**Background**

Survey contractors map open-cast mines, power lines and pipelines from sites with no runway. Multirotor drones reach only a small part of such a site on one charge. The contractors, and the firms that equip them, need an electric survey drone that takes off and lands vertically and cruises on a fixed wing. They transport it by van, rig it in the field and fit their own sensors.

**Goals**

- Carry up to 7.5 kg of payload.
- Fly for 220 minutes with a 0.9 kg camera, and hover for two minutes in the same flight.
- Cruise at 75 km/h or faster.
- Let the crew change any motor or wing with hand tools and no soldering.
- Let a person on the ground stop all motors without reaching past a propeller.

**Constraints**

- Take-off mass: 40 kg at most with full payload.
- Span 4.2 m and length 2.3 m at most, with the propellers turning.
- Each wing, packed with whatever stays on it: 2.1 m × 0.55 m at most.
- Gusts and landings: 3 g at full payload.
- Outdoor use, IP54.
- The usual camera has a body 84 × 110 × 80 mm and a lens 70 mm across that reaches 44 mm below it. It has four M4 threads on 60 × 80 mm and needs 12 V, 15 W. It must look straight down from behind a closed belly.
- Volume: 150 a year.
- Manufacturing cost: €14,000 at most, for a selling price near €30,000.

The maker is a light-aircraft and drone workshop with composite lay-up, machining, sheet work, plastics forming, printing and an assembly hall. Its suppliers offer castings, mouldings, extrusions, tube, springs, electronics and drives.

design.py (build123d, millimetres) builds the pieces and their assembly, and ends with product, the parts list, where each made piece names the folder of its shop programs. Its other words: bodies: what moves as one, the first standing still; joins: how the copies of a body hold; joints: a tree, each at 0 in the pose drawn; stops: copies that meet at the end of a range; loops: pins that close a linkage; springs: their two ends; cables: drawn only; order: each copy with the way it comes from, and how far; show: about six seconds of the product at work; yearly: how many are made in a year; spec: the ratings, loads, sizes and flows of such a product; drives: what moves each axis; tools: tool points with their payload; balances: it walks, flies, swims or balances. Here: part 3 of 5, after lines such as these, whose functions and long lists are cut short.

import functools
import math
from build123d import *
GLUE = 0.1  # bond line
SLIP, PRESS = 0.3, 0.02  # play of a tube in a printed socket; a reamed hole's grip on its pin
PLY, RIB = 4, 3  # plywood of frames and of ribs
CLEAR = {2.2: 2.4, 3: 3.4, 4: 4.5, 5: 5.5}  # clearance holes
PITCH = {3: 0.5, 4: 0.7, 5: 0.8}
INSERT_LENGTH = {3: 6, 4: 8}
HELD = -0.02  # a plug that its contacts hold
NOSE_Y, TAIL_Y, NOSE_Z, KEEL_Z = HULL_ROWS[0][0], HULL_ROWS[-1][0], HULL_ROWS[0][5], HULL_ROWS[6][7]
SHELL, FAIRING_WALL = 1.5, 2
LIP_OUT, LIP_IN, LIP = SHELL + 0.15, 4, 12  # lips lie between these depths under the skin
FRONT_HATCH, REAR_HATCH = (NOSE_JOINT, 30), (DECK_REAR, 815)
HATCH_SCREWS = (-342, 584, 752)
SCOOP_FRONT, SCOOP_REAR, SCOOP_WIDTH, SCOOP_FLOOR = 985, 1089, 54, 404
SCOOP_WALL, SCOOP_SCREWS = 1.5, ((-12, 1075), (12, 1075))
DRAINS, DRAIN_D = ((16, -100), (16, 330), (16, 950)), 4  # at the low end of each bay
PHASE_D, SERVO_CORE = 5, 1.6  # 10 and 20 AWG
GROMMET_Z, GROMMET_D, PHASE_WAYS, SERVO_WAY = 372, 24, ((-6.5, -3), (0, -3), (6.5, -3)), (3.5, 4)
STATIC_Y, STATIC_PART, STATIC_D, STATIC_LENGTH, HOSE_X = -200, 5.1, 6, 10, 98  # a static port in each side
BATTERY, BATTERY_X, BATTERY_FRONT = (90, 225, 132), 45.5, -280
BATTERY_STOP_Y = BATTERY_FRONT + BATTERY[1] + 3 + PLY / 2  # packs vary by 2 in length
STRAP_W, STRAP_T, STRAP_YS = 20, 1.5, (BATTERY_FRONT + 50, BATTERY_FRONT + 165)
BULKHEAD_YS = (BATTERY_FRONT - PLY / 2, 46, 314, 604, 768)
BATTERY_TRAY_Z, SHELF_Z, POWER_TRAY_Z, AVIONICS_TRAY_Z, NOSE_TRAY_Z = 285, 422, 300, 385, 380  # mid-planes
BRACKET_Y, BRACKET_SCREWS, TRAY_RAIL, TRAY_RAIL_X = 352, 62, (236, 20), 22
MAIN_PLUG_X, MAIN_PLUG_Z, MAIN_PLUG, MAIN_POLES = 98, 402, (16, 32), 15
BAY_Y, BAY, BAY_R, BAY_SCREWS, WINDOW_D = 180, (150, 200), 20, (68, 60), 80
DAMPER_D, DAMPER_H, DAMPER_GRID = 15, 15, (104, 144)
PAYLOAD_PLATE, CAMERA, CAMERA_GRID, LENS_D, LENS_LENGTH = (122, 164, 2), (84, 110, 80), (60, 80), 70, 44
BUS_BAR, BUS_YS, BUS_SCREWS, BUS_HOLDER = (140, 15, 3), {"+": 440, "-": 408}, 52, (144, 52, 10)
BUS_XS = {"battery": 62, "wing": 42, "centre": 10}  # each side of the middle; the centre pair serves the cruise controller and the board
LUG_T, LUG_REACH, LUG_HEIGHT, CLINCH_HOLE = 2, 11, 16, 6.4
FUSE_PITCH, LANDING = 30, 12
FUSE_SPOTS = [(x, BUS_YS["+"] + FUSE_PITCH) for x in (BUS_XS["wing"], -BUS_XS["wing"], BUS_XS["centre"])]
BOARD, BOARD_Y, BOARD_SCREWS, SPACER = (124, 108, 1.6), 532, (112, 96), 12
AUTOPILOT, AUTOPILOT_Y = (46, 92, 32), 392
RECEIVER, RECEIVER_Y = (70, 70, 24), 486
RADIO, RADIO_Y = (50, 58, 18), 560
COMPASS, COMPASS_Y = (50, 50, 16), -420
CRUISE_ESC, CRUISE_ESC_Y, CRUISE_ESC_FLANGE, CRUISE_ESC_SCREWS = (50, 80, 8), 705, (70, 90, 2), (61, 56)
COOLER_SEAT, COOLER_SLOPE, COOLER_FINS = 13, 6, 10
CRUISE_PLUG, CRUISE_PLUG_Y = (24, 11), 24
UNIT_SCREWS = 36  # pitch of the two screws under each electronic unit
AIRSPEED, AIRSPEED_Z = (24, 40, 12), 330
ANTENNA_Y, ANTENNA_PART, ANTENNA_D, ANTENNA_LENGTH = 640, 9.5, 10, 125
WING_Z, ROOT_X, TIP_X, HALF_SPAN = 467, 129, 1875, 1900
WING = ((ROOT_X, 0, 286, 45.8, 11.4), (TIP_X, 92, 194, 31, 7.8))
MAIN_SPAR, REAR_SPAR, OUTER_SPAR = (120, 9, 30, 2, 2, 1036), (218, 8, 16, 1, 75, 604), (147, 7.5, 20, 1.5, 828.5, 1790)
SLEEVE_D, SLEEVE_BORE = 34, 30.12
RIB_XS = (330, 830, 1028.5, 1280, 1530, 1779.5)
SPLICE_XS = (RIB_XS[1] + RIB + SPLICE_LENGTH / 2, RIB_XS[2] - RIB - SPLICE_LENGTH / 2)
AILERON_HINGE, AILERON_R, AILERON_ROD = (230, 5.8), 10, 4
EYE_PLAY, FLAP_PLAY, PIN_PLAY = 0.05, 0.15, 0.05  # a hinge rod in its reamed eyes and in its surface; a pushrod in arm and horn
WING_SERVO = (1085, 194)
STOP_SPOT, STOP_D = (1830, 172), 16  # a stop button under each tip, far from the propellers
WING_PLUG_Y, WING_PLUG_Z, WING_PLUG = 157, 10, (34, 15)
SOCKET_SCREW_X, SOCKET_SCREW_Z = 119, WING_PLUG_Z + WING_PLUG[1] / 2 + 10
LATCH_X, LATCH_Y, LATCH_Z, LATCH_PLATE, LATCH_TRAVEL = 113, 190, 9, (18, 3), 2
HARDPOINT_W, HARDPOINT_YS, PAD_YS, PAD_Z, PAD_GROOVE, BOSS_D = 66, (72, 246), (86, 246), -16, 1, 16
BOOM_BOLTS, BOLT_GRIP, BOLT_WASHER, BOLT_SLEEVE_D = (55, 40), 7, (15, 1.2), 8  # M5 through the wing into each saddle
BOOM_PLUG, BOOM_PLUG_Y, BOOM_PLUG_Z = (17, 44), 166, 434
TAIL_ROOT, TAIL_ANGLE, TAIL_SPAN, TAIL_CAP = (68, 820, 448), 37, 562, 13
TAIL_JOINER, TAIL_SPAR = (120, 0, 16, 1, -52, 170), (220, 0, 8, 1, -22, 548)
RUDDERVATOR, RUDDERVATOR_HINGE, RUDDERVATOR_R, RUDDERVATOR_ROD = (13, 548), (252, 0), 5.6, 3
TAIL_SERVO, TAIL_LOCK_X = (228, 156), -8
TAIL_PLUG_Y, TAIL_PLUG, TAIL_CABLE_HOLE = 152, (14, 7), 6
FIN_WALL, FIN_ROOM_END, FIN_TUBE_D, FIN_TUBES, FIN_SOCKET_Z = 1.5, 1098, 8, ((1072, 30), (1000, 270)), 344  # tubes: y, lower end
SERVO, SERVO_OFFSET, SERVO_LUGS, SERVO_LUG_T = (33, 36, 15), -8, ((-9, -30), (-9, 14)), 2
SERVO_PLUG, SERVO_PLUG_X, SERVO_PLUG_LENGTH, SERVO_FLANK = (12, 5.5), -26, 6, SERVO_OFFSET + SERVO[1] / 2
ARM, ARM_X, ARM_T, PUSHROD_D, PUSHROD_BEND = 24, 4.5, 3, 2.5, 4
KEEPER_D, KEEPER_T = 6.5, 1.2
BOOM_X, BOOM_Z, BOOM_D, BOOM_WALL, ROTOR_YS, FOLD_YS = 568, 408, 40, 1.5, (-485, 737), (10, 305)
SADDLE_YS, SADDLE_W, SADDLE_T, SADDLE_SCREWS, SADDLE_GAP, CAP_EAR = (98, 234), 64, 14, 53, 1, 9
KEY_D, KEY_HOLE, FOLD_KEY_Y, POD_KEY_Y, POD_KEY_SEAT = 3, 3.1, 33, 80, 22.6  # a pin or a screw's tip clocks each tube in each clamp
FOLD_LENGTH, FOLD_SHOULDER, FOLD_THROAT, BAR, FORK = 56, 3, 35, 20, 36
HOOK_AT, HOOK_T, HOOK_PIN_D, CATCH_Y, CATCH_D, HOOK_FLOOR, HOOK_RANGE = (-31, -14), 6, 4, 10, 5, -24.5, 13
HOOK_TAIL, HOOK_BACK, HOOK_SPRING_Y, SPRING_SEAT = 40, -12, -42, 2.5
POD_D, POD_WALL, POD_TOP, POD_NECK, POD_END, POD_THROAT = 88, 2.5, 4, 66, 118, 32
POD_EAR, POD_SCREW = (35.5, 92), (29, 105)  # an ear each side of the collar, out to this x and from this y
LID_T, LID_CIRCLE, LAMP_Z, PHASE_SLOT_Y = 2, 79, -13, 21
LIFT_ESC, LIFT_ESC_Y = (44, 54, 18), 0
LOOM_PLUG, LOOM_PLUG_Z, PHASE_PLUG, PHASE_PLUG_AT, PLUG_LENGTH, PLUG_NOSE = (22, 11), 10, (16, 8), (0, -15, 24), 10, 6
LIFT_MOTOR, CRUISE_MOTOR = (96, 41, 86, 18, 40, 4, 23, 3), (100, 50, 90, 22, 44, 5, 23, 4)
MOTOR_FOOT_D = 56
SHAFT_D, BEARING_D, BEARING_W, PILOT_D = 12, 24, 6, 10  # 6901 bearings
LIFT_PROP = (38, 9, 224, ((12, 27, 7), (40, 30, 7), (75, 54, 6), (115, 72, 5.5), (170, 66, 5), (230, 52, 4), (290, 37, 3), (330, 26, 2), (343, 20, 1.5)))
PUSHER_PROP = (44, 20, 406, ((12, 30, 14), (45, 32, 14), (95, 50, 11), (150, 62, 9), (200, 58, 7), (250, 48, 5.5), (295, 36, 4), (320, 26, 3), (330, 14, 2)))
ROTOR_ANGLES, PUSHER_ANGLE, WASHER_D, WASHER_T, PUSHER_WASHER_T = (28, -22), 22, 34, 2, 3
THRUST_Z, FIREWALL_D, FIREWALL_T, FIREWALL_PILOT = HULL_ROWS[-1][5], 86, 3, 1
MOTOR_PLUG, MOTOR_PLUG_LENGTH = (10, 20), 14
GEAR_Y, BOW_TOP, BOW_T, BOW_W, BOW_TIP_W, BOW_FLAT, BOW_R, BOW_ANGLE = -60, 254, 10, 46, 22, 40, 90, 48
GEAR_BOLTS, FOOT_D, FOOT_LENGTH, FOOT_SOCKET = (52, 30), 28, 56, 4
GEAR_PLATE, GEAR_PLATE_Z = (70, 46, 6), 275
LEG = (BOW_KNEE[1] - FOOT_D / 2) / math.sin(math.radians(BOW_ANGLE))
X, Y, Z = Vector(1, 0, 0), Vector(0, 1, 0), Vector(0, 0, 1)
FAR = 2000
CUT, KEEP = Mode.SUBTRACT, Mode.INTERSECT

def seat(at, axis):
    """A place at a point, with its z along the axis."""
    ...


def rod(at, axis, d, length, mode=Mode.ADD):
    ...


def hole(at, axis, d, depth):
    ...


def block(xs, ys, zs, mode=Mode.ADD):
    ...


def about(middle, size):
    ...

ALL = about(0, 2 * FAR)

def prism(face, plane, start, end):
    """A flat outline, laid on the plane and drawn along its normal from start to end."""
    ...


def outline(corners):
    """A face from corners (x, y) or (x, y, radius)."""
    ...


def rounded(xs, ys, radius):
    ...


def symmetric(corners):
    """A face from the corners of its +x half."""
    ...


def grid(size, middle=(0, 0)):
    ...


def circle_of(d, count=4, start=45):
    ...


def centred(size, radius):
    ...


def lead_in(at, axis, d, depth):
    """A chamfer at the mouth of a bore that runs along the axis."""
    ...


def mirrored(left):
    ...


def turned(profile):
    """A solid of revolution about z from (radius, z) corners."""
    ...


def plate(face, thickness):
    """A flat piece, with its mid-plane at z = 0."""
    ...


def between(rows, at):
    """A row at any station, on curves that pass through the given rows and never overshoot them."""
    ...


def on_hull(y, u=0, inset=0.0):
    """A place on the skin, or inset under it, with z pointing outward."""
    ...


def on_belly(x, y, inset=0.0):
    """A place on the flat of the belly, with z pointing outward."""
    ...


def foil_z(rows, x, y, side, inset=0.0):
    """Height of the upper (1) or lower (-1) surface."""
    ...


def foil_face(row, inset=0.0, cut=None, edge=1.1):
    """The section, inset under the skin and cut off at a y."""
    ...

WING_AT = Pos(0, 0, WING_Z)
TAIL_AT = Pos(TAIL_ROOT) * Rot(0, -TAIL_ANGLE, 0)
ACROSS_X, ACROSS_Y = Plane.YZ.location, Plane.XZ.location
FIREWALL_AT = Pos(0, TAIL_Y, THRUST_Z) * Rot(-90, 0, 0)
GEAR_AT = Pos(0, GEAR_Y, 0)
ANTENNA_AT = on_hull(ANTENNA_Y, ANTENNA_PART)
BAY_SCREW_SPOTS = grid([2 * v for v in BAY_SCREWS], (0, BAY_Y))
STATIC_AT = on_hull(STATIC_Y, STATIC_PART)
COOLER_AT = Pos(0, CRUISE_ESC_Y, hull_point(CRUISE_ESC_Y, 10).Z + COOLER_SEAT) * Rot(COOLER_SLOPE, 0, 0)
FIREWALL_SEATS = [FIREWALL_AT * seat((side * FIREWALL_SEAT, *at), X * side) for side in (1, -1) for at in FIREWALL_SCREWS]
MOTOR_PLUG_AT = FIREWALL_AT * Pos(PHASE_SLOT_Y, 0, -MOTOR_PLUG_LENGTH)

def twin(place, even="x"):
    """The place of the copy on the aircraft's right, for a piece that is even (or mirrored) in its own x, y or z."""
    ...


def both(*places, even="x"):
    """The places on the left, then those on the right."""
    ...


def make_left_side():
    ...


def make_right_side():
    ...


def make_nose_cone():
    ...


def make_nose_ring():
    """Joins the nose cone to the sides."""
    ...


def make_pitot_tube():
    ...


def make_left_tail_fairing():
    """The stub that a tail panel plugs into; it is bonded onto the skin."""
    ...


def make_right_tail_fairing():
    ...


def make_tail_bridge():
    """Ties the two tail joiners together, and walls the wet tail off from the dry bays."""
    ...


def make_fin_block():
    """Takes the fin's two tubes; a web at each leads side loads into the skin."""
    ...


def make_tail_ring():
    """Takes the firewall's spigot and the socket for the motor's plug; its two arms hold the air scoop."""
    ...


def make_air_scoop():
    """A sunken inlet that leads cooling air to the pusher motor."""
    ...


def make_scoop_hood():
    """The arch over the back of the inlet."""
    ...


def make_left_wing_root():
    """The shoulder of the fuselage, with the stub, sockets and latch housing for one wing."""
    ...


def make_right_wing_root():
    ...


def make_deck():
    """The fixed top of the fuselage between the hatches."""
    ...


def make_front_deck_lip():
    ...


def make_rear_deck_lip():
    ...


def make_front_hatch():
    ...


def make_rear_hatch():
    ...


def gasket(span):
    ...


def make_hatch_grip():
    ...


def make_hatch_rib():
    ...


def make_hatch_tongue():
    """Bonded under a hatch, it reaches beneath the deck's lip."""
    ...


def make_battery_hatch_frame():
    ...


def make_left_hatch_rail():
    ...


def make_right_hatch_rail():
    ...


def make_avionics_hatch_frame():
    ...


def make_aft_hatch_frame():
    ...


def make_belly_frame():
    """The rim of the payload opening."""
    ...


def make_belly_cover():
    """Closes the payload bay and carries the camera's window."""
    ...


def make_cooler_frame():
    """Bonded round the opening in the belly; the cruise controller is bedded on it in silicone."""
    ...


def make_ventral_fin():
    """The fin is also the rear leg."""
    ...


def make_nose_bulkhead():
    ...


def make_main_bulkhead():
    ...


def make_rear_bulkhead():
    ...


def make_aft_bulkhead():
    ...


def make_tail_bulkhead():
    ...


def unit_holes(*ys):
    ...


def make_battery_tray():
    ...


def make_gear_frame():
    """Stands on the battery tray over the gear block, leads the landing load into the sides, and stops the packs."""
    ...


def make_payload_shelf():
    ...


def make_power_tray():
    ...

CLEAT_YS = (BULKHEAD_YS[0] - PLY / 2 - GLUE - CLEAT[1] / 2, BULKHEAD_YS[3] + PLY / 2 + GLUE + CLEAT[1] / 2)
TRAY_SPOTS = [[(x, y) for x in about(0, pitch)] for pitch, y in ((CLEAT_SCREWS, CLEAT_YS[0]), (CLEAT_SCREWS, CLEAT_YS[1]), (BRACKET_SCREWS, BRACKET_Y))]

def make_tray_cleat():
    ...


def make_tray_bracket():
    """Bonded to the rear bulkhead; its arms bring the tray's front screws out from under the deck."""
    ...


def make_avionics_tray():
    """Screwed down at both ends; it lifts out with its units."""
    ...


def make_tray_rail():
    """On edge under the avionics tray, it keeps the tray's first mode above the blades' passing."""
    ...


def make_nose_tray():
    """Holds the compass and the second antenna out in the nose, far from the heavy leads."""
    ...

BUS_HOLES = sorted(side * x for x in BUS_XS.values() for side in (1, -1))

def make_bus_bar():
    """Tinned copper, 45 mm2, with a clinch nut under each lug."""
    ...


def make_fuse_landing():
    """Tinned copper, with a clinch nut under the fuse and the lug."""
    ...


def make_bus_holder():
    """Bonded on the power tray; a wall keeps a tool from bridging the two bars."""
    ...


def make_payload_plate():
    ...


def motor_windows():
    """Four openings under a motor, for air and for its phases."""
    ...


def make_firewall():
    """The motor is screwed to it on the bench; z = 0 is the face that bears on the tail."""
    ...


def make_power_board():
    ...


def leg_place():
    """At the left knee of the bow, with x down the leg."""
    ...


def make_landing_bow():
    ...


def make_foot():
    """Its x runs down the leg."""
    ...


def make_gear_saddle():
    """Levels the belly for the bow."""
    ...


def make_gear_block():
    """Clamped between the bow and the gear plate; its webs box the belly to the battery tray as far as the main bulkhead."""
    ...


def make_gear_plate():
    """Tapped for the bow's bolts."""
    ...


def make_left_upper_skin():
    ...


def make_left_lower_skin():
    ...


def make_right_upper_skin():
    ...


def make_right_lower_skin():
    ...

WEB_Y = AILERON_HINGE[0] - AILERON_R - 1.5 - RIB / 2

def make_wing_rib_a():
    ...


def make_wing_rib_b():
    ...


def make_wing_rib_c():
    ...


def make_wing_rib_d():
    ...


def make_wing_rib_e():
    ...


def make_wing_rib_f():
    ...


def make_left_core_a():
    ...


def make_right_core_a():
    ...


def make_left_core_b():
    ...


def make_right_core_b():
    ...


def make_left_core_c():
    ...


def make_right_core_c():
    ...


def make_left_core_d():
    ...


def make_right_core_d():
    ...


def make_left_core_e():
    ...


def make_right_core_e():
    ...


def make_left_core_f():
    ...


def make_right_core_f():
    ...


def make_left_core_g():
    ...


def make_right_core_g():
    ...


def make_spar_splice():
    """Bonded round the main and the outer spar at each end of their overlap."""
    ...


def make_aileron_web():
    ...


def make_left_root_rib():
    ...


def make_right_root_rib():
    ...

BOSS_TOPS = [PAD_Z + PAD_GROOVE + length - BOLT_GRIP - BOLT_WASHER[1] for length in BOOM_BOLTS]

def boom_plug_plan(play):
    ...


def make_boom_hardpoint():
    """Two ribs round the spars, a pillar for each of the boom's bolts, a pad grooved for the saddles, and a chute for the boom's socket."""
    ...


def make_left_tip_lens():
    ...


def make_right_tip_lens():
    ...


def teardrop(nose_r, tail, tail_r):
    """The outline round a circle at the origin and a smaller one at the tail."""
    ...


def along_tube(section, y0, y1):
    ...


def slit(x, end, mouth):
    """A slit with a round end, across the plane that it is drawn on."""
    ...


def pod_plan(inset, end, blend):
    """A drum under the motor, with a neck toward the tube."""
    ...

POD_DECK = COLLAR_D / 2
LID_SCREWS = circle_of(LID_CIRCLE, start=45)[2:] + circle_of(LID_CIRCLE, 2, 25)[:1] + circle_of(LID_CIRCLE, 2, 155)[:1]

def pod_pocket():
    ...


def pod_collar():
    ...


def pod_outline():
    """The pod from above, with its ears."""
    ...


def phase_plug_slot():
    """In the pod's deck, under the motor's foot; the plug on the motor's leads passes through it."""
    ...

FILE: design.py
def make_motor_pod():
    """Carries the motor on top and its controller inside, and clamps the tube."""
    with BuildPart() as pod:
        extrude(pod_plan(0, POD_NECK, 30), POD_DECK, both=True)
        add(along_tube(pod_collar(), POD_NECK, POD_END) & prism(pod_outline(), Plane.XY, *ALL))
        add(prism(pod_pocket(), Plane.XY, -POD_DECK, POD_DECK - POD_TOP), mode=CUT)
        hole((0, POD_END, 0), -Y, BOOM_D, POD_END - POD_NECK + 2)
        hole((0, POD_NECK, 0), -Y, POD_THROAT, 10)
        lead_in((0, POD_END, 0), -Y, BOOM_D, 0.5)
        add(prism(slit(0, POD_NECK + 6, POD_END), Plane((0, 0, 0), x_dir=Z, z_dir=-X), *ALL), mode=CUT)
        for x in about(0, 2 * POD_SCREW[0]):
            hole((x, POD_SCREW[1], 0), Z, CLEAR[5], BAR)
            hole((x, POD_SCREW[1], 0), -Z, 5, BAR)
        hole((0, POD_KEY_Y, 0), Z, KEY_D, POD_DECK)
        hole((0, POD_KEY_Y, POD_KEY_SEAT), Z, 6.5, 1)
        for x, y in circle_of(LIFT_MOTOR[4]):
            hole((x, y, 0), Z, CLEAR[4], POD_DECK)
        add(prism(phase_plug_slot(), Plane.XY, 0, POD_DECK), mode=CUT)
        for x, y in LID_SCREWS:
            hole((x, y, -POD_DECK), Z, 3, 7.5)
            hole((x, y, -POD_DECK), Z, 3 - PITCH[3], 10.5)
        hole((0, 0, LAMP_Z), -Y, 3.1, POD_D)
    return pod.part


def make_pod_lid():
    """It cools the controller that is screwed to it."""
    with BuildSketch() as lid:
        add(pod_plan(0, POD_NECK - 1, 30))
        with Locations(LID_SCREWS):
            Circle(CLEAR[3] / 2, mode=CUT)
        unit_holes(LIFT_ESC_Y)
        with Locations((0, -35)):  # drain
            Circle(DRAIN_D / 2, mode=CUT)
    return plate(lid.sketch, LID_T)


def propeller_washer(motor, thickness):
    with BuildSketch() as washer:
        Circle(WASHER_D / 2)
        Circle(4, mode=CUT)
        with Locations(circle_of(motor[6])):
            Circle(CLEAR[motor[7]] / 2, mode=CUT)
    return plate(washer.sketch, thickness)


def make_rotor_washer():
    return propeller_washer(LIFT_MOTOR, WASHER_T)


def make_pusher_washer():
    return propeller_washer(CRUISE_MOTOR, PUSHER_WASHER_T)


# ---------------------------------------------------------------- bought: motors and propellers
MOTOR_FOOT, HUB_THREAD, STACK_Z, TEETH = 8, 8.5, 11, 36


def bearing_heights(motor):
    return 3, motor[1] - 9 - BEARING_W

def motor_stator(motor):
    """Base, bearing tube and toothed stack, standing on z = 0."""
    bell_d, height, stack_d, stack_h, base_circle, screw, *_ = motor
    (low, high), foot = bearing_heights(motor), MOTOR_FOOT_D / 2
    with BuildPart() as stator:
        add(turned([(BEARING_D / 2, 0), (foot, 0), (foot, 2.5), (bell_d / 2 - 1, 2.5), (bell_d / 2 - 1, 5), (foot, 5), (foot, MOTOR_FOOT), (15, MOTOR_FOOT), (15, high + BEARING_W),
                    (BEARING_D / 2, high + BEARING_W), (BEARING_D / 2, high), (10.5, high), (10.5, low + BEARING_W), (BEARING_D / 2, low + BEARING_W)]))
        with BuildSketch(Plane.XY.offset(STACK_Z)):
            Circle(stack_d / 2)
            with PolarLocations(stack_d / 2, TEETH):
                Rectangle(6, 1.6, mode=CUT)
            Circle(14, mode=CUT)
            with PolarLocations(21.5, 6):
                Circle(4, mode=CUT)
        extrude(amount=stack_h)
        for x, y in circle_of(base_circle):
            hole((x, y, 0), Z, screw, MOTOR_FOOT)
        add([prism(window, Plane.XY, 0, MOTOR_FOOT) for window in motor_windows()], mode=CUT)
    return stator.part


def motor_winding(motor):
    """The coils' heads above the stack."""
    outer, top = motor[2] / 2 - 3.5, STACK_Z + motor[3]
    with BuildPart() as winding:
        add(turned([(outer - 10, top), (outer, top), (outer, top + 3, 2), (outer - 10, top + 3, 2)]))
    return winding.part


def motor_bell(motor):
    """Magnet ring, vented top, shaft and propeller hub."""
    bell_d, height, stack_d, stack_h, _, _, hub_circle, screw = motor
    r, top, gap = bell_d / 2, height - 4, 0.5
    with BuildPart() as bell:
        add(turned([(0, 1), (7.5, 1), (7.5, 2.9), (SHAFT_D / 2 - 0.01, 2.9), (SHAFT_D / 2 - 0.01, height - 9), (7.5, height - 9), (7.5, height - 8.5), (17, height - 8.5), (19, top - 3),
                    (r - 2, top - 3), (r - 2, STACK_Z + stack_h), (stack_d / 2 + gap, STACK_Z + stack_h), (stack_d / 2 + gap, STACK_Z), (r - 2, STACK_Z), (r - 2, 6), (r - 0.8, 6),
                    (r - 0.8, STACK_Z - 2), (r, STACK_Z - 2), (r, top - 3), (r - 3, top), (17, top), (17, height), (PILOT_D / 2 - 0.02, height), (PILOT_D / 2 - 0.02, height + 5),
                    (PILOT_D / 2 - 0.6, height + 5.6), (0, height + 5.6)]))
        with BuildSketch(Plane.XY.offset(top - 3)):
            with PolarLocations((r + 14) / 2, 6):
                RectangleRounded(r - 29, 17, 5)
        extrude(amount=3, mode=CUT)
        for x, y in circle_of(hub_circle):
            hole((x, y, height), -Z, screw, HUB_THREAD)
    return bell.part


def make_lift_motor_stator():
    return motor_stator(LIFT_MOTOR)


def make_lift_motor_winding():
    return motor_winding(LIFT_MOTOR)


def make_lift_motor_rotor():
    return motor_bell(LIFT_MOTOR)


def make_cruise_motor_stator():
    return motor_stator(CRUISE_MOTOR)


def make_cruise_motor_winding():
    return motor_winding(CRUISE_MOTOR)


def make_cruise_motor_rotor():
    return motor_bell(CRUISE_MOTOR)


def make_motor_bearing():
    with BuildPart() as bearing:
        add(tube(BEARING_D, (BEARING_D - SHAFT_D) / 2, BEARING_W))
        with BuildSketch(Plane.XY, Plane.XY.offset(BEARING_W - 0.3)):
            Circle(BEARING_D / 2 - 1.6)
            Circle(SHAFT_D / 2 + 1.9, mode=CUT)
        extrude(amount=0.3, mode=CUT)
    return bearing.part


def propeller(shape, motor):
    """Two twisted blades along x that pull toward +z when they turn anticlockwise."""
    hub_d, hub_t, pitch, rows = shape
    sections = []
    for r in (rows[0][0] + (rows[-1][0] - rows[0][0]) * math.sin(math.pi * k / 30) ** 1.3 for k in range(15)):
        chord, thickness = between(rows, r)
        twist = math.degrees(math.atan(pitch / (2 * math.pi * max(r, rows[2][0])))) * min(1, (r - rows[0][0]) / (rows[2][0] - rows[0][0]))
        blade = foil_face((-0.42 * chord, chord, thickness, 0.03 * chord * min(1, r / rows[3][0])), edge=0.3)
        sections.append((Pos(r, 0, hub_t / 2) * Rot(twist, 0, 0) * Plane((0, 0, 0), x_dir=-Y, z_dir=-X).location * blade).outer_wire())
    sections.append((Pos(rows[-1][0], 0, hub_t / 2) * Rot(twist, 0, 0) * Plane((0, 0, 0), x_dir=-Y, z_dir=-X).location
                     * foil_face((-0.42 * rows[-1][1], *rows[-1][1:], 0.03 * rows[-1][1]), edge=0.3)).outer_wire())
    with BuildPart() as prop:
        rod((0, 0, 0), Z, hub_d, hub_t)
        with PolarLocations(0, 2):
            add(Solid.make_loft(sections))
        hole((0, 0, 0), Z, PILOT_D, hub_t)
        for x, y in circle_of(motor[6]):
            hole((x, y, 0), Z, motor[7] + 0.2, hub_t)
    return prop.part


@functools.cache
def make_lift_propeller_ccw():
    return propeller(LIFT_PROP, LIFT_MOTOR)


def make_lift_propeller_cw():
    return mirrored(make_lift_propeller_ccw())


def make_pusher_propeller():
    """It pushes toward its motor."""
    with BuildPart() as prop:
        add(Pos(0, 0, PUSHER_PROP[1]) * Rot(180, 0, 0) * propeller(PUSHER_PROP, CRUISE_MOTOR))
    return prop.part


# ---------------------------------------------------------------- bought: tubes, units and fasteners
def tube(d, wall, length):
    with BuildPart() as stock:
        with BuildSketch():
            Circle(d / 2)
            if wall < d / 2:
                Circle(d / 2 - wall, mode=CUT)
        extrude(amount=length)
    return stock.part


def spar(row):
    """Its root end has a lead-in."""
    with BuildPart() as stock:
        add(tube(row[2], row[3], row[5] - row[4]))
        chamfer(stock.edges().group_by(Axis.Z)[0].sort_by(SortBy.LENGTH)[-1], row[3] / 2)
    return stock.part


def make_sleeve():
    with BuildPart() as sleeve:
        add(tube(SLEEVE_D, (SLEEVE_D - SLEEVE_BORE) / 2, 2 * ROOT_X))
        for z, way in ((0, Z), (2 * ROOT_X, -Z)):
            lead_in((0, 0, z), way, SLEEVE_BORE, 1)
    return sleeve.part


def make_tail_joiner():
    with BuildPart() as joiner:
        add(spar(TAIL_JOINER))
        hole((0, 0, TAIL_LOCK_X - TAIL_JOINER[4]), Y, 3 + 2 * SLIP, 20)
    return joiner.part


CENTRE_TUBE = (FOLD_YS[0] + FOLD_SHOULDER, FOLD_YS[1] - FOLD_SHOULDER)
ARM_TUBES = (FOLD_YS[0] - FOLD_SHOULDER - ROTOR_YS[0] - POD_NECK + 2, ROTOR_YS[1] - POD_NECK + 2 - FOLD_YS[1] - FOLD_SHOULDER)
BOOM_OD = BOOM_D - 0.04


def key_holes(axis, *heights):
    """Drilled right across in one jig, so that a tube serves either side."""
    for z in heights:
        hole(Vector(0, 0, z) - axis * BOOM_D, axis, KEY_HOLE, 2 * BOOM_D)


def make_centre_boom():
    start, end = CENTRE_TUBE
    with BuildPart() as boom:
        add(tube(BOOM_OD, BOOM_WALL, end - start))
        add(prism(Pos(0, -start) * boom_plug_plan(GLUE), Plane.XZ, 0, BOOM_D), mode=CUT)
        key_holes(X, FOLD_KEY_Y - FOLD_SHOULDER, end - start + FOLD_SHOULDER - FOLD_KEY_Y)
        for y in SADDLE_YS:
            hole((0, 0, y - start), -Y, KEY_HOLE, BOOM_D)
    return boom.part


def arm_tube(length):
    with BuildPart() as boom:
        add(tube(BOOM_OD, BOOM_WALL, length))
        key_holes(X, FOLD_KEY_Y - FOLD_SHOULDER)
        key_holes(Y, length + POD_NECK - 2 - POD_KEY_Y)
    return boom.part


UPRIGHT = Rot(-90, 0, 0)  # z along +y
SERVO_PLUG_AT = Pos(SERVO_PLUG_X, SERVO_FLANK, 0) * UPRIGHT
LIFT_PLUGS = (Pos(0, LIFT_ESC[1] / 2, LOOM_PLUG_Z) * UPRIGHT, Pos(PHASE_PLUG_AT) * UPRIGHT)
CRUISE_PLUGS = [Pos(0, y, CRUISE_ESC[2]) for y in (-CRUISE_PLUG_Y, CRUISE_PLUG_Y)]


def make_servo():
    with BuildPart() as case:
        add(prism(rounded(about(SERVO_OFFSET, SERVO[1]), about(0, SERVO[2]), 1.5), Plane.YZ, -SERVO[0], 0))
        for x, y in SERVO_LUGS:
            block(about(x, 10), about(y, 8), about(0, SERVO_LUG_T))
            hole((x, y, -5), Z, CLEAR[2.2], 10)
        hole((0, 0, 0), -X, 6.1, 6)
        socket_hole(SERVO_PLUG_AT, SERVO_PLUG, 4)
    return case.part


def make_servo_output():
    with BuildPart() as output:
        rod((-5.9, 0, 0), X, 6, ARM_X + 5.9)
        add(prism(teardrop(5, (0, -ARM), 3.5), Plane.YZ, *about(ARM_X, ARM_T)))
        hole((0, 0, -ARM), X, PUSHROD_D + PIN_PLAY, 10)
    return output.part


def plug(size, length, nose, play=0.1):
    """A keyed plug whose mating face is z = 0; its body lies above."""
    with BuildPart() as body:
        add(prism(rounded(about(0, size[0]), about(0, size[1]), 2), Plane.XY, 0, length))
        add(prism(keyed(size, play), Plane.XY, -nose, 0))
        chamfer(body.edges().group_by(Axis.Z)[0], 0.5)
    return body.part


def socket(size, length, nose):
    with BuildPart() as body:
        add(prism(rounded(about(0, size[0]), about(0, size[1]), 2), Plane.XY, -length, 0))
        socket_hole(Location(), size, nose)
    return body.part


def socket_hole(place, size, nose):
    add(prism(keyed(size, 0), Plane(place), -nose - 0.5, 0), mode=CUT)


def make_wing_socket():
    """Bedded in silicone in the wing root; the tip of a screw from above takes the push of the plug."""
    with BuildPart() as body:
        add(socket(WING_PLUG, SOCKET_LENGTH, PLUG_NOSE))
        hole((0, WING_PLUG[1] / 2, SOCKET_SCREW_X - ROOT_X), -Y, KEY_HOLE, 2.5)
    return body.part


def keyed(size, play):
    x, y = size[0] / 2 - 1.3 - play, size[1] / 2 - 1.3 - play
    return outline([(-x, -y), (x, -y), (x, y - 1.8), (x - 1.8, y), (-x, y)])


def unit(size, radius=3):
    """A cased electronic unit that stands on z = 0, with two M3 holes underneath."""
    with BuildPart() as case:
        add(prism(rounded(about(0, size[0]), about(0, size[1]), radius), Plane.XY, 0, size[2]))
        chamfer(case.edges().group_by(Axis.Z)[-1], min(radius / 3, 5))
        for y in about(0, UNIT_SCREWS):
            hole((0, y, 0), Z, 3, 7)
    return case.part


def finned_unit(size):
    with BuildPart() as case:
        add(unit(size))
        for x in range(-16, 17, 8):
            block(about(x, 4), about(0, size[1] - 24), (size[2] - 5, size[2]), CUT)
    return case.part


def make_lift_controller():
    """With a socket for the loom at its back, and one for the phases on top."""
    _, y, z = PHASE_PLUG_AT
    with BuildPart() as case:
        add(unit(LIFT_ESC))
        block(about(0, PHASE_PLUG[0] + 4), (2 - LIFT_ESC[1] / 2, y), (LIFT_ESC[2] - 2, z + PHASE_PLUG[1] / 2 + 2))
        for place, size in zip(LIFT_PLUGS, (LOOM_PLUG, PHASE_PLUG)):
            socket_hole(place, size, PLUG_NOSE)
    return case.part


def make_cruise_controller():
    """Its flange lies on z = 0, its sockets are above and its fins below."""
    with BuildPart() as case:
        add(prism(centred(CRUISE_ESC[:2], 3), Plane.XY, -COOLER_SEAT - COOLER_FINS, CRUISE_ESC[2]))
        add(prism(centred(CRUISE_ESC_FLANGE[:2], 4), Plane.XY, 0, CRUISE_ESC_FLANGE[2]))
        for x in range(-21, 22, 6):
            block(about(x, 4), ALL, (-FAR, -COOLER_SEAT), CUT)
        for x, y in grid(CRUISE_ESC_SCREWS):
            hole((x, y, 0), Z, CLEAR[3], CRUISE_ESC_FLANGE[2])
        for place, size in zip(CRUISE_PLUGS, (CRUISE_PLUG, MOTOR_PLUG[::-1])):
            socket_hole(place, size, PLUG_NOSE)
    return case.part


def lug(d):
    """An upright ring lug for a lead of this diameter; its barrel stands toward +y."""
    with BuildPart() as terminal:
        add(prism(rounded((-5.5, 5.5), (-5.5, LUG_REACH + 5.5), 5.4), Plane.XY, 0, LUG_T))
        rod((0, LUG_REACH, 0), Z, d + 1, LUG_HEIGHT)
        hole((0, 0, 0), Z, 5.3, LUG_T)
    return terminal.part


def make_branch_fuse():
    """It lies on z = 0, with one tab's hole at the origin and the other toward +y."""
    with BuildPart() as fuse:
        add(prism(rounded(about(0, 12), (-6, FUSE_PITCH + 6), 3), Plane.XY, 0, LUG_T))
        block(about(0, 12), (8, FUSE_PITCH - 8), (0, 9))
        for y in (0, FUSE_PITCH):
            hole((0, y, 0), Z, 5.3, LUG_T)
    return fuse.part


def make_clinch_nut():
    return turned([(2.5, -0.9), (CLINCH_HOLE / 2, -0.9), (CLINCH_HOLE / 2, 0), (4.35, 0), (4.35, 2), (2.5, 2)])


def make_static_port():
    r = STATIC_D / 2
    return turned([(0.75, 0.8), (4, 0.8), (5, 0.15), (r, 0.15), (r, -4), (1.4, -4), (1.4, -STATIC_LENGTH), (0.75, -STATIC_LENGTH)])


def make_airspeed_sensor():
    with BuildPart() as sensor:
        add(prism(rounded(about(0, AIRSPEED[0]), about(0, AIRSPEED[1]), 3), Plane.XY, 0, AIRSPEED[2]))
    return sensor.part


def make_battery():
    with BuildPart() as pack:
        Box(*BATTERY, align=(Align.CENTER, Align.MIN, Align.MIN))
        fillet(pack.edges().filter_by(Axis.Y), 4)
    return pack.part


def make_battery_strap():
    half, top = BATTERY_X + BATTERY[0] / 2, PLY + BATTERY[2]
    with BuildPart() as strap:
        with BuildSketch(Plane.XZ):
            add(symmetric([(half + STRAP_T, -STRAP_T, STRAP_T), (half + STRAP_T, top + STRAP_T, 4 + STRAP_T)]))
            add(symmetric([(half, 0), (half, top, 4)]), mode=CUT)
        extrude(amount=STRAP_W / 2, both=True)
    return strap.part


def make_current_sensor():
    """A Hall sensor that the battery's plus lead runs through."""
    with BuildPart() as sensor:
        add(prism(rounded((-13, 13), (-8, 16), 3), Plane.XY, 0, 10))
        hole((0, 0, 0), Z, 9.5, 10)
    return sensor.part


def make_camera():
    """It hangs under z = 0."""
    with BuildPart() as camera:
        add(prism(rounded(about(0, CAMERA[0]), about(0, CAMERA[1]), 8), Plane.XY, -CAMERA[2], 0))
        rod((0, 0, -CAMERA[2]), -Z, LENS_D, LENS_LENGTH)
        hole((0, 0, -CAMERA[2] - LENS_LENGTH), Z, LENS_D - 10, 4)
        for x, y in grid(CAMERA_GRID):
            hole((x, y, 0), -Z, 4, 8)
    return camera.part


def make_damper():
    return turned([(0, 6.5), (2, 6.5), (2, 0), (DAMPER_D / 2, 0), (DAMPER_D / 2, 2), (DAMPER_D / 2 - 1.5, DAMPER_H / 2), (DAMPER_D / 2, DAMPER_H - 2), (DAMPER_D / 2, DAMPER_H),
                   (2, DAMPER_H), (2, DAMPER_H - 6.5), (0, DAMPER_H - 6.5)])


def make_antenna():
    return turned([(0, -9), (3.2, -9), (3.2, 0.1), (7, 0.1), (7, 5), (ANTENNA_D / 2, 16), (ANTENNA_D / 2 - 1, ANTENNA_LENGTH, 3), (0, ANTENNA_LENGTH)])


def make_grommet():
    """It seals the three phases and two servo leads into the tail bridge."""
    with BuildPart() as grommet:
        add(turned([(0, -3), (GROMMET_D / 2, -3), (GROMMET_D / 2, 1), (GROMMET_D / 2 + 2, 1), (GROMMET_D / 2 + 2, 3), (0, 3)]))
        for x, y in PHASE_WAYS:
            hole((x, y, -3), Z, PHASE_D, 6)
        for side in (1, -1):
            hole((side * SERVO_WAY[0], SERVO_WAY[1], -3), Z, 3, 6)
    return grommet.part


def make_stop_button():
    r = STOP_D / 2
    return turned([(0, -20), (r, -20), (r, 0.35), (r + 2, 0.35), (r + 2, 2), (r - 2, 2), (r - 2, 4), (r + 1, 4), (r + 1, 7, 2), (0, 7)])


def make_board_spacer():
    with BuildPart() as spacer:
        with BuildSketch():
            RegularPolygon(2.75, 6, major_radius=False)
            Circle(1.5, mode=CUT)
        extrude(amount=SPACER)
    return spacer.part


def led(d):
    return turned([(0, 0), (d / 2 + 0.4, 0), (d / 2 + 0.4, 1), (d / 2, 1), (d / 2, 1.72 * d, d / 2 - 0.1), (0, 1.72 * d)])


def screw(d, length, button=False):
    """ISO 4762, or ISO 7380; the shank points to -z."""
    r, h = (0.95 * d, 0.55 * d) if button else ({3: 2.75, 4: 3.5, 5: 4.25}[d], d)
    head = [(r, 0.08 * d), (0.72 * r, 0.75 * h), (0.42 * r, h)] if button else [(r, 0.9 * h), (r - 0.1 * h, h)]
    with BuildPart() as bolt:
        add(turned([(0, -length), (0.38 * d, -length), (d / 2, 0.12 * d - length), (d / 2, 0), (r, 0), *head, (0, h)]))
        with BuildSketch(Plane.XY.offset(h)):
            RegularPolygon((0.32 if button else 0.4) * d, 6, major_radius=False)
        extrude(amount=-0.55 * h, mode=CUT)
    return bolt.part


def make_servo_screw():
    return turned([(0, -9.5), (0.2, -9.5), (1.1, -7.7), (1.1, 0), (2.1, 0), (2.1, 1.1), (1.4, 1.8), (0, 1.8)])


def insert(d):
    return turned([(d / 2, 0), ((d + 1) / 2, 0), ((d + 1) / 2, -INSERT_LENGTH[d]), (d / 2, -INSERT_LENGTH[d])])


def dowel(d, length):
    return turned([(0, 0), (0.4 * d, 0), (d / 2, 0.1 * d), (d / 2, length - 0.1 * d), (0.4 * d, length), (0, length)])


def make_latch_nut():
    with BuildPart() as nut:
        with BuildSketch():
            RegularPolygon(4, 6, major_radius=False)
        extrude(amount=4.7)
        rod((0, 0, 4.7), Z, 7.5, 1.5)
        hole((0, 0, 0), Z, 5, 7)
    return nut.part


# ---------------------------------------------------------------- where the copies stand
HERE, DOWN = Location(), Rot(180, 0, 0)


def placed(piece, places):
    return [place * piece for place in places]


def on_each(units, places):
    return [unit * place for unit in units for place in places]


def spots(points, z, turn=HERE):
    return [Pos(x, y, z) * turn for x, y in points]


def spar_place(frame, row):
    return frame * Pos(row[4], *row[:2]) * ACROSS_X


def unit_screws(y, z):
    return spots([(0, at) for at in about(y, UNIT_SCREWS)], z, DOWN)


BULKHEADS = [Pos(0, y, 0) * ACROSS_Y for y in BULKHEAD_YS]
TONGUES = [on_hull(FRONT_HATCH[1] - LIP - 13, 0, LIP_OUT), on_hull(REAR_HATCH[0] + LIP + 13, 0, LIP_OUT) * Rot(0, 0, 180)]
PAYLOAD_Z = SHELF_Z - PLY / 2 - DAMPER_H - PAYLOAD_PLATE[2]
BOARD_Z = POWER_TRAY_Z + PLY / 2 + SPACER
BOARD_SPOTS, DAMPER_SPOTS, GEAR_SPOTS = grid(BOARD_SCREWS, (0, BOARD_Y)), grid(DAMPER_GRID, (0, BAY_Y)), grid(GEAR_BOLTS, (0, GEAR_Y))
AVIONICS_Z, COMPASS_Z, BATTERY_Z = AVIONICS_TRAY_Z + PLY / 2, NOSE_TRAY_Z + PLY / 2, BATTERY_TRAY_Z + PLY / 2
MAIN_PLUGS = both(Pos(MAIN_PLUG_X, BULKHEAD_YS[1] - 6, MAIN_PLUG_Z) * ACROSS_Y)
MAIN_PLUG_LENGTH, SOCKET_LENGTH, TAIL_SOCKET_LENGTH = 28, 20, 14
BUS_Z = POWER_TRAY_Z + PLY / 2 + GLUE + BUS_HOLDER[2]
BUS_SPOTS, BUS_SCREW_SPOTS = ([(x, y) for y in BUS_YS.values() for x in xs] for xs in (BUS_HOLES, about(0, BUS_SCREWS)))


def lug_at(pole, x):
    """The barrels of both bars stand away from the wall between them."""
    return Pos(x, BUS_YS[pole], BUS_Z + BUS_BAR[2]) * Rot(0, 0, 0 if pole == "+" else 180)


LEAD_D = {"battery": 8, "wing": 6, "board": 3.5}  # 6, 8 and 14 AWG
BATTERY_LUGS, WING_LUGS = ([lug_at(pole, side * BUS_XS[name]) for side in (1, -1) for pole in BUS_YS] for name in ("battery", "wing"))
CRUISE_LUGS, BOARD_LUGS = ([lug_at("+", side * BUS_XS["centre"]), lug_at("-", -side * BUS_XS["centre"])] for side in (1, -1))
# The plus lugs of the drives lie on their fuses, with the barrels outward
WING_LUGS[0], WING_LUGS[2], CRUISE_LUGS[0] = (Pos(x, y, BUS_Z + BUS_BAR[2] + LUG_T) * Rot(0, 0, -math.copysign(90, x)) for x, y in FUSE_SPOTS)
GROMMET_AT = Pos(0, TAIL_ROOT[1] + TAIL_JOINER[0], GROMMET_Z) * ACROSS_Y
CLEATS = [Pos(0, CLEAT_YS[0], COMPASS_Z - PLY) * Rot(0, 0, 180), Pos(0, CLEAT_YS[1], AVIONICS_Z - PLY)]
TRAY_SCREWS = spots(TRAY_SPOTS[0], COMPASS_Z) + spots(TRAY_SPOTS[1] + TRAY_SPOTS[2], AVIONICS_Z)
COOLER_SCREWS = on_each([COOLER_AT], spots(grid(CRUISE_ESC_SCREWS), 0))
CRUISE_AT = FIREWALL_AT * Pos(0, 0, FIREWALL_T)
PUSHER_AT = CRUISE_AT * Rot(0, 0, PUSHER_ANGLE)

WING_PLUGS = both(WING_AT * Pos(ROOT_X, WING_PLUG_Y, WING_PLUG_Z) * ACROSS_X)
TAIL_PLUGS = both(TAIL_AT * Pos(0, TAIL_PLUG_Y, 0) * ACROSS_X)
LATCH_AT = WING_AT * Pos(LATCH_X, LATCH_Y, LATCH_Z)
SOCKET_SCREWS = both(WING_AT * Pos(SOCKET_SCREW_X, WING_PLUG_Y, SOCKET_SCREW_Z))
STOP_SLOPE = (foil_z(WING, STOP_SPOT[0], STOP_SPOT[1] + STOP_D / 2, -1) - foil_z(WING, STOP_SPOT[0], STOP_SPOT[1] - STOP_D / 2, -1)) / STOP_D
STOP_AT = WING_AT * seat((*STOP_SPOT, foil_z(WING, *STOP_SPOT, -1)), (0, STOP_SLOPE, -1))
AILERON_AT, RUDDERVATOR_AT = WING_AT * Pos(0, *AILERON_HINGE), TAIL_AT * Pos(0, *RUDDERVATOR_HINGE)
WING_SERVO_AT, TAIL_SERVO_AT = WING_AT * Pos(*WING_SERVO, AILERON_HINGE[1]), TAIL_AT * Pos(*TAIL_SERVO, RUDDERVATOR_HINGE[1])
AILERON_HORN_AT, RUDDERVATOR_HORN_AT = AILERON_AT * Pos(WING_SERVO[0], 0, 0), RUDDERVATOR_AT * Pos(TAIL_SERVO[0], 0, 0)
SERVOS = both(WING_SERVO_AT, even="z") + both(TAIL_SERVO_AT, even="z")
KEEPER = Pos(ARM_X - ARM_T / 2 - 0.2 - KEEPER_T, 0, -ARM) * ACROSS_X
AILERON_ROD_SPAN, RUDDERVATOR_ROD_SPAN = (RIB_XS[2] - RIB / 2, RIB_XS[5] + RIB / 2 + 4), (3.5, RUDDERVATOR[1] + 10)
SADDLES = both(*(Pos(BOOM_X, y, BOOM_Z) for y in SADDLE_YS))
SADDLE_SPOTS = [(x, 0) for x in about(0, SADDLE_SCREWS)]
BOSSES = [both(WING_AT * Pos(BOOM_X, y, top)) for y, top in zip(SADDLE_YS, BOSS_TOPS)]
BOLT_SLEEVES = [top - PAD_Z - PAD_GROOVE for top in BOSS_TOPS]
BOOM_PLUGS = both(Pos(BOOM_X, BOOM_PLUG_Y, BOOM_PLUG_Z) * DOWN)

# The four arms: left front, left rear, right front, right rear. Diagonal rotors turn alike.
ARM_NAMES, SPINS = ("left front", "left rear", "right front", "right rear"), (-1, 1, 1, -1)
FOLDS = both(Pos(BOOM_X, FOLD_YS[0], BOOM_Z), Pos(BOOM_X, FOLD_YS[1], BOOM_Z) * DOWN, even="z")
PODS = both(Pos(BOOM_X, ROTOR_YS[0], BOOM_Z), Pos(BOOM_X, ROTOR_YS[1], BOOM_Z) * Rot(0, 0, 180))
MOTORS = on_each(PODS, [Pos(0, 0, POD_DECK)])
BLADE_ANGLES = (*ROTOR_ANGLES, *(-a for a in ROTOR_ANGLES))
ROTORS = [Pos(motor.position) * Rot(0, 0, angle) for motor, angle in zip(MOTORS, BLADE_ANGLES)]
HUBS = on_each(ROTORS, [Pos(0, 0, LIFT_MOTOR[1])])
PUSHER_HUB = PUSHER_AT * Pos(0, 0, CRUISE_MOTOR[1])
LIFT_ESC_AT = Pos(0, LIFT_ESC_Y, -POD_DECK)
POD_LAMP = seat((0, POD_WALL + 1.05 - POD_D / 2, LAMP_Z), -Y)
HOOK_SPRING = seat((HOOK_FLOOR + SPRING_SEAT, HOOK_SPRING_Y, 0), -X)

if __name__ == "__main__":
    assembly = Compound(children=[
        HERE * make_left_side(),  # Left fuselage side-1
        HERE * make_right_side(),  # Right fuselage side-1
        HERE * make_nose_cone(),  # Nose cone-1
        Pos(0, NOSE_Y, NOSE_Z) * ACROSS_Y * make_pitot_tube(),  # Pitot tube-1
        *placed(make_static_port(), both(STATIC_AT)),  # Static port
        HERE * make_nose_ring(),  # Nose ring-1
        HERE * make_deck(),  # Deck-1
        HERE * make_front_deck_lip(),  # Front deck lip-1
        HERE * make_rear_deck_lip(),  # Rear deck lip-1
        HERE * make_left_wing_root(),  # Left wing root-1
        HERE * make_right_wing_root(),  # Right wing root-1
        TAIL_AT * make_left_tail_fairing(),  # Left tail fairing-1
        twin(TAIL_AT) * make_right_tail_fairing(),  # Right tail fairing-1
        HERE * make_tail_bridge(),  # Tail bridge-1
        HERE * make_fin_block(),  # Fin block-1
        HERE * make_tail_ring(),  # Tail ring-1
        HERE * make_air_scoop(),  # Air scoop-1
        HERE * make_scoop_hood(),  # Scoop hood-1
        *placed(insert(3), spots(SCOOP_SCREWS, SCOOP_FLOOR - SCOOP_WALL)),  # Scoop insert
        *placed(screw(3, 8, True), spots(SCOOP_SCREWS, SCOOP_FLOOR)),  # Scoop screw
        GROMMET_AT * make_grommet(),  # Grommet-1
        HERE * make_ventral_fin(),  # Ventral fin-1
        Pos(0, *FIN_TUBES[0]) * tube(FIN_TUBE_D, 1, FIN_SOCKET_Z - FIN_TUBES[0][1]),  # Fin spar-1
        Pos(0, *FIN_TUBES[1]) * tube(FIN_TUBE_D, 1, FIN_SOCKET_Z - FIN_TUBES[1][1]),  # Fin dowel-1
        HERE * make_front_hatch(),  # Front hatch-1
        HERE * make_rear_hatch(),  # Rear hatch-1
        *placed(make_hatch_tongue(), TONGUES),  # Hatch tongue
        HERE * make_hatch_grip(),  # Hatch grip-1
        HERE * make_hatch_rib(),  # Hatch rib-1
        HERE * gasket(FRONT_HATCH),  # Front gasket-1
        HERE * gasket(REAR_HATCH),  # Rear gasket-1
        HERE * make_battery_hatch_frame(),  # Battery hatch frame-1
        HERE * make_left_hatch_rail(),  # Left hatch rail-1
        HERE * make_right_hatch_rail(),  # Right hatch rail-1
        HERE * make_avionics_hatch_frame(),  # Avionics hatch frame-1
        HERE * make_aft_hatch_frame(),  # Aft hatch frame-1
        *placed(insert(4), [on_hull(y, 0, LIP_OUT) for y in HATCH_SCREWS]),  # Hatch insert
        *placed(screw(4, 8, True), [on_hull(y) for y in HATCH_SCREWS]),  # Hatch screw
        HERE * make_belly_frame(),  # Belly frame-1
        HERE * make_belly_cover(),  # Belly cover-1
        Pos(0, BAY_Y, KEEL_Z + 2 + GLUE) * tube(WINDOW_D, WINDOW_D, 2),  # Camera window-1
        *placed(insert(3), [on_belly(x, y, SHELL + 2 * GLUE) for x, y in BAY_SCREW_SPOTS]),  # Belly insert
        *placed(screw(3, 8, True), [on_belly(x, y) for x, y in BAY_SCREW_SPOTS]),  # Belly screw
        BULKHEADS[0] * make_nose_bulkhead(),  # Nose bulkhead-1
        BULKHEADS[1] * make_main_bulkhead(),  # Main bulkhead-1
        BULKHEADS[2] * make_rear_bulkhead(),  # Rear bulkhead-1
        BULKHEADS[3] * make_aft_bulkhead(),  # Aft bulkhead-1
        BULKHEADS[4] * make_tail_bulkhead(),  # Tail bulkhead-1
        Pos(0, 0, BATTERY_TRAY_Z) * make_battery_tray(),  # Battery tray-1
        Pos(0, BATTERY_STOP_Y, 0) * ACROSS_Y * make_gear_frame(),  # Gear frame-1
        Pos(0, 0, SHELF_Z) * make_payload_shelf(),  # Payload shelf-1
        Pos(0, 0, POWER_TRAY_Z) * make_power_tray(),  # Power tray-1
        Pos(0, 0, AVIONICS_TRAY_Z) * make_avionics_tray(),  # Avionics tray-1
        *placed(make_tray_rail(), both(Pos(TRAY_RAIL_X, (BRACKET_Y + CLEAT_YS[1]) / 2 - 1, AVIONICS_Z - PLY) * ACROSS_X, even="z")),  # Tray rail
        HERE * make_tray_bracket(),  # Tray bracket-1
        Pos(0, 0, NOSE_TRAY_Z) * make_nose_tray(),  # Nose tray-1
        *placed(make_tray_cleat(), CLEATS),  # Tray cleat
        *placed(insert(3), on_each(TRAY_SCREWS, [Pos(0, 0, -PLY)])),  # Tray insert

        *placed(screw(3, 10, True), TRAY_SCREWS),  # Tray screw
        WING_AT * Pos(-ROOT_X, *MAIN_SPAR[:2]) * ACROSS_X * make_sleeve(),  # Carry-through sleeve-1
        # landing gear
        GEAR_AT * make_landing_bow(),  # Landing bow-1
        *placed(make_foot(), both(GEAR_AT * leg_place() * Pos(LEG, 0, 0), even="y")),  # Foot
        GEAR_AT * make_gear_saddle(),  # Gear saddle-1
        GEAR_AT * make_gear_block(),  # Gear block-1
        Pos(0, GEAR_Y, GEAR_PLATE_Z) * make_gear_plate(),  # Gear plate-1
        *placed(screw(5, 35, True), spots(GEAR_SPOTS, BOW_TOP - BOW_T, DOWN)),  # Gear bolt, nylon patch
        # supply, avionics and payload
        *placed(make_battery(), both(Pos(BATTERY_X, BATTERY_FRONT, BATTERY_Z))),  # Battery
        *placed(make_battery_strap(), [Pos(0, y, BATTERY_Z - PLY) for y in STRAP_YS]),  # Battery strap
        *placed(plug(MAIN_PLUG, MAIN_PLUG_LENGTH, 10, HELD), MAIN_PLUGS),  # Battery plug
        *placed(socket(MAIN_PLUG, SOCKET_LENGTH, 10), MAIN_PLUGS),  # Battery socket
        *placed(make_current_sensor(), both(Pos(MAIN_PLUG_X, BULKHEAD_YS[2] - PLY / 2, MAIN_PLUG_Z + MAIN_POLES / 2) * ACROSS_Y)),  # Current sensor
        Pos(0, 0, BUS_Z - BUS_HOLDER[2]) * make_bus_holder(),  # Bus holder-1
        *placed(insert(3), spots(BUS_SCREW_SPOTS, BUS_Z)),  # Bus insert
        *placed(make_bus_bar(), [Pos(0, y, BUS_Z + BUS_BAR[2] / 2) for y in BUS_YS.values()]),  # Bus bar
        *placed(make_fuse_landing(), spots(FUSE_SPOTS, BUS_Z + BUS_BAR[2] / 2)),  # Fuse landing
        *placed(make_clinch_nut(), spots(BUS_SPOTS + FUSE_SPOTS, BUS_Z, DOWN)),  # Bus nut
        *placed(screw(3, 8, True), spots(BUS_SCREW_SPOTS, BUS_Z + BUS_BAR[2])),  # Bus screw
        *placed(lug(LEAD_D["battery"]), BATTERY_LUGS),  # Battery lug
        *placed(lug(LEAD_D["wing"]), WING_LUGS + CRUISE_LUGS),  # Drive lug
        *placed(lug(LEAD_D["board"]), BOARD_LUGS),  # Board lug
        *placed(screw(5, 8, True), spots(BUS_SPOTS, BUS_Z + BUS_BAR[2] + LUG_T)),  # Lug screw
        *placed(make_branch_fuse(), spots([(x, BUS_YS["+"]) for x, _ in FUSE_SPOTS], BUS_Z + BUS_BAR[2])),  # Branch fuse
        *placed(screw(5, 10, True), spots(FUSE_SPOTS, BUS_Z + BUS_BAR[2] + 2 * LUG_T)),  # Fuse screw
        Pos(0, BOARD_Y, BOARD_Z) * make_power_board(),  # Power board-1
        *placed(make_board_spacer(), spots(BOARD_SPOTS, BOARD_Z - SPACER)),  # Board spacer
        *placed(screw(3, 8, True), spots(BOARD_SPOTS, POWER_TRAY_Z - PLY / 2, DOWN) + spots(BOARD_SPOTS, BOARD_Z + BOARD[2])),  # Board screw
        Pos(0, AUTOPILOT_Y, AVIONICS_Z) * unit(AUTOPILOT),  # Autopilot-1
        Pos(0, RECEIVER_Y, AVIONICS_Z) * unit(RECEIVER, 30),  # RTK receiver-1
        Pos(0, RADIO_Y, AVIONICS_Z) * finned_unit(RADIO),  # Data radio-1
        Pos(0, COMPASS_Y, COMPASS_Z) * unit(COMPASS, 24),  # GNSS compass-1
        *placed(screw(3, 8, True), [p for y in (AUTOPILOT_Y, RECEIVER_Y, RADIO_Y) for p in unit_screws(y, AVIONICS_Z - PLY)] + unit_screws(COMPASS_Y, COMPASS_Z - PLY)),  # Unit screw
        Pos(0, BULKHEAD_YS[0] - PLY / 2, AIRSPEED_Z) * ACROSS_Y * make_airspeed_sensor(),  # Airspeed sensor-1
        ANTENNA_AT * make_antenna(),  # Antenna-1
        *placed(make_damper(), spots(DAMPER_SPOTS, PAYLOAD_Z + PAYLOAD_PLATE[2])),  # Payload damper
        *placed(screw(4, 8, True), spots(DAMPER_SPOTS, SHELF_Z + PLY / 2) + spots(DAMPER_SPOTS, PAYLOAD_Z, DOWN)),  # Damper screw, thread lock
        Pos(0, BAY_Y, PAYLOAD_Z + PAYLOAD_PLATE[2] / 2) * make_payload_plate(),  # Payload plate-1
        Pos(0, BAY_Y, PAYLOAD_Z) * make_camera(),  # Survey camera-1
        *placed(screw(4, 8, True), spots(grid(CAMERA_GRID, (0, BAY_Y)), PAYLOAD_Z + PAYLOAD_PLATE[2])),  # Camera screw, thread lock
        # cruise drive
        HERE * make_cooler_frame(),  # Cooler frame-1
        *placed(insert(3), COOLER_SCREWS),  # Cooler insert
        COOLER_AT * make_cruise_controller(),  # Cruise controller-1
        *placed(screw(3, 8, True), on_each(COOLER_SCREWS, [Pos(0, 0, CRUISE_ESC_FLANGE[2])])),  # Cooler screw
        COOLER_AT * CRUISE_PLUGS[0] * plug(CRUISE_PLUG, PLUG_LENGTH, PLUG_NOSE, HELD),  # Cruise supply plug-1
        COOLER_AT * CRUISE_PLUGS[1] * plug(MOTOR_PLUG[::-1], PLUG_LENGTH, PLUG_NOSE, HELD),  # Cruise phase plug-1
        MOTOR_PLUG_AT * socket(MOTOR_PLUG, MOTOR_PLUG_LENGTH, PLUG_NOSE),  # Motor socket-1
        MOTOR_PLUG_AT * plug(MOTOR_PLUG, MOTOR_PLUG_LENGTH, PLUG_NOSE),  # Motor plug-1
        FIREWALL_AT * make_firewall(),  # Firewall-1
        *placed(screw(4, 12, True), FIREWALL_SEATS),  # Firewall screw, nylon patch
        CRUISE_AT * make_cruise_motor_stator(),  # Cruise motor stator-1
        CRUISE_AT * make_cruise_motor_winding(),  # Cruise motor winding-1
        *placed(make_motor_bearing(), [CRUISE_AT * Pos(0, 0, z) for z in bearing_heights(CRUISE_MOTOR)]),  # Cruise motor bearing
        PUSHER_AT * make_cruise_motor_rotor(),  # Cruise motor rotor-1
        *placed(screw(5, 10), on_each([FIREWALL_AT], spots(circle_of(CRUISE_MOTOR[4]), 0, DOWN))),  # Cruise motor screw, thread lock
        PUSHER_HUB * make_pusher_propeller(),  # Pusher propeller-1
        PUSHER_HUB * Pos(0, 0, PUSHER_PROP[1] + PUSHER_WASHER_T / 2) * make_pusher_washer(),  # Pusher washer-1
        *placed(screw(4, 30), on_each([PUSHER_HUB], spots(circle_of(CRUISE_MOTOR[6]), PUSHER_PROP[1] + PUSHER_WASHER_T))),  # Pusher screw, thread lock
        # wings
        WING_AT * make_left_upper_skin(),  # Left wing upper skin-1
        WING_AT * make_left_lower_skin(),  # Left wing lower skin-1
        WING_AT * make_right_upper_skin(),  # Right wing upper skin-1
        WING_AT * make_right_lower_skin(),  # Right wing lower skin-1
        WING_AT * make_left_root_rib(),  # Left root rib-1
        WING_AT * make_right_root_rib(),  # Right root rib-1
        *placed(make_wing_rib_a(), both(WING_AT * Pos(RIB_XS[0], 0, 0) * ACROSS_X, even="z")),  # Wing rib A
        *placed(make_wing_rib_b(), both(WING_AT * Pos(RIB_XS[1], 0, 0) * ACROSS_X, even="z")),  # Wing rib B
        *placed(make_wing_rib_c(), both(WING_AT * Pos(RIB_XS[2], 0, 0) * ACROSS_X, even="z")),  # Wing rib C
        *placed(make_wing_rib_d(), both(WING_AT * Pos(RIB_XS[3], 0, 0) * ACROSS_X, even="z")),  # Wing rib D
        *placed(make_wing_rib_e(), both(WING_AT * Pos(RIB_XS[4], 0, 0) * ACROSS_X, even="z")),  # Wing rib E
        *placed(make_wing_rib_f(), both(WING_AT * Pos(RIB_XS[5], 0, 0) * ACROSS_X, even="z")),  # Wing rib F
        WING_AT * make_left_core_a(),  # Left wing core A-1
        WING_AT * make_right_core_a(),  # Right wing core A-1
        WING_AT * make_left_core_b(),  # Left wing core B-1
        WING_AT * make_right_core_b(),  # Right wing core B-1
        WING_AT * make_left_core_c(),  # Left wing core C-1
        WING_AT * make_right_core_c(),  # Right wing core C-1
        WING_AT * make_left_core_d(),  # Left wing core D-1
        WING_AT * make_right_core_d(),  # Right wing core D-1
        WING_AT * make_left_core_e(),  # Left wing core E-1
        WING_AT * make_right_core_e(),  # Right wing core E-1
        WING_AT * make_left_core_f(),  # Left wing core F-1
        WING_AT * make_right_core_f(),  # Right wing core F-1
        WING_AT * make_left_core_g(),  # Left wing core G-1
        WING_AT * make_right_core_g(),  # Right wing core G-1
        *placed(make_aileron_web(), both(WING_AT * Pos(0, WEB_Y, 0) * ACROSS_Y, even="z")),  # Aileron web
        *placed(spar(MAIN_SPAR), both(spar_place(WING_AT, MAIN_SPAR))),  # Main spar
        *placed(spar(REAR_SPAR), both(spar_place(WING_AT, REAR_SPAR))),  # Rear spar
        *placed(spar(OUTER_SPAR), both(spar_place(WING_AT, OUTER_SPAR))),  # Outer spar
        *placed(make_spar_splice(), both(*(WING_AT * Pos(x, 0, 0) * ACROSS_X for x in SPLICE_XS), even="z")),  # Spar splice
        *placed(make_boom_hardpoint(), both(WING_AT * Pos(BOOM_X, 0, 0))),  # Boom hardpoint
        *placed(tube(BOLT_SLEEVE_D, 1, BOLT_SLEEVES[0]), on_each(BOSSES[0], [DOWN])),  # Front bolt sleeve
        *placed(tube(BOLT_SLEEVE_D, 1, BOLT_SLEEVES[1]), on_each(BOSSES[1], [DOWN])),  # Rear bolt sleeve
        *placed(socket(BOOM_PLUG, SOCKET_LENGTH, PLUG_NOSE), BOOM_PLUGS),  # Boom socket
        *placed(make_stop_button(), both(STOP_AT)),  # Stop button
        WING_AT * make_left_tip_lens(),  # Left tip lens-1
        WING_AT * make_right_tip_lens(),  # Right tip lens-1
        *placed(led(5), both(WING_AT * Pos(TIP_X + 0.5, *OUTER_SPAR[:2]) * ACROSS_X)),  # Tip lamp
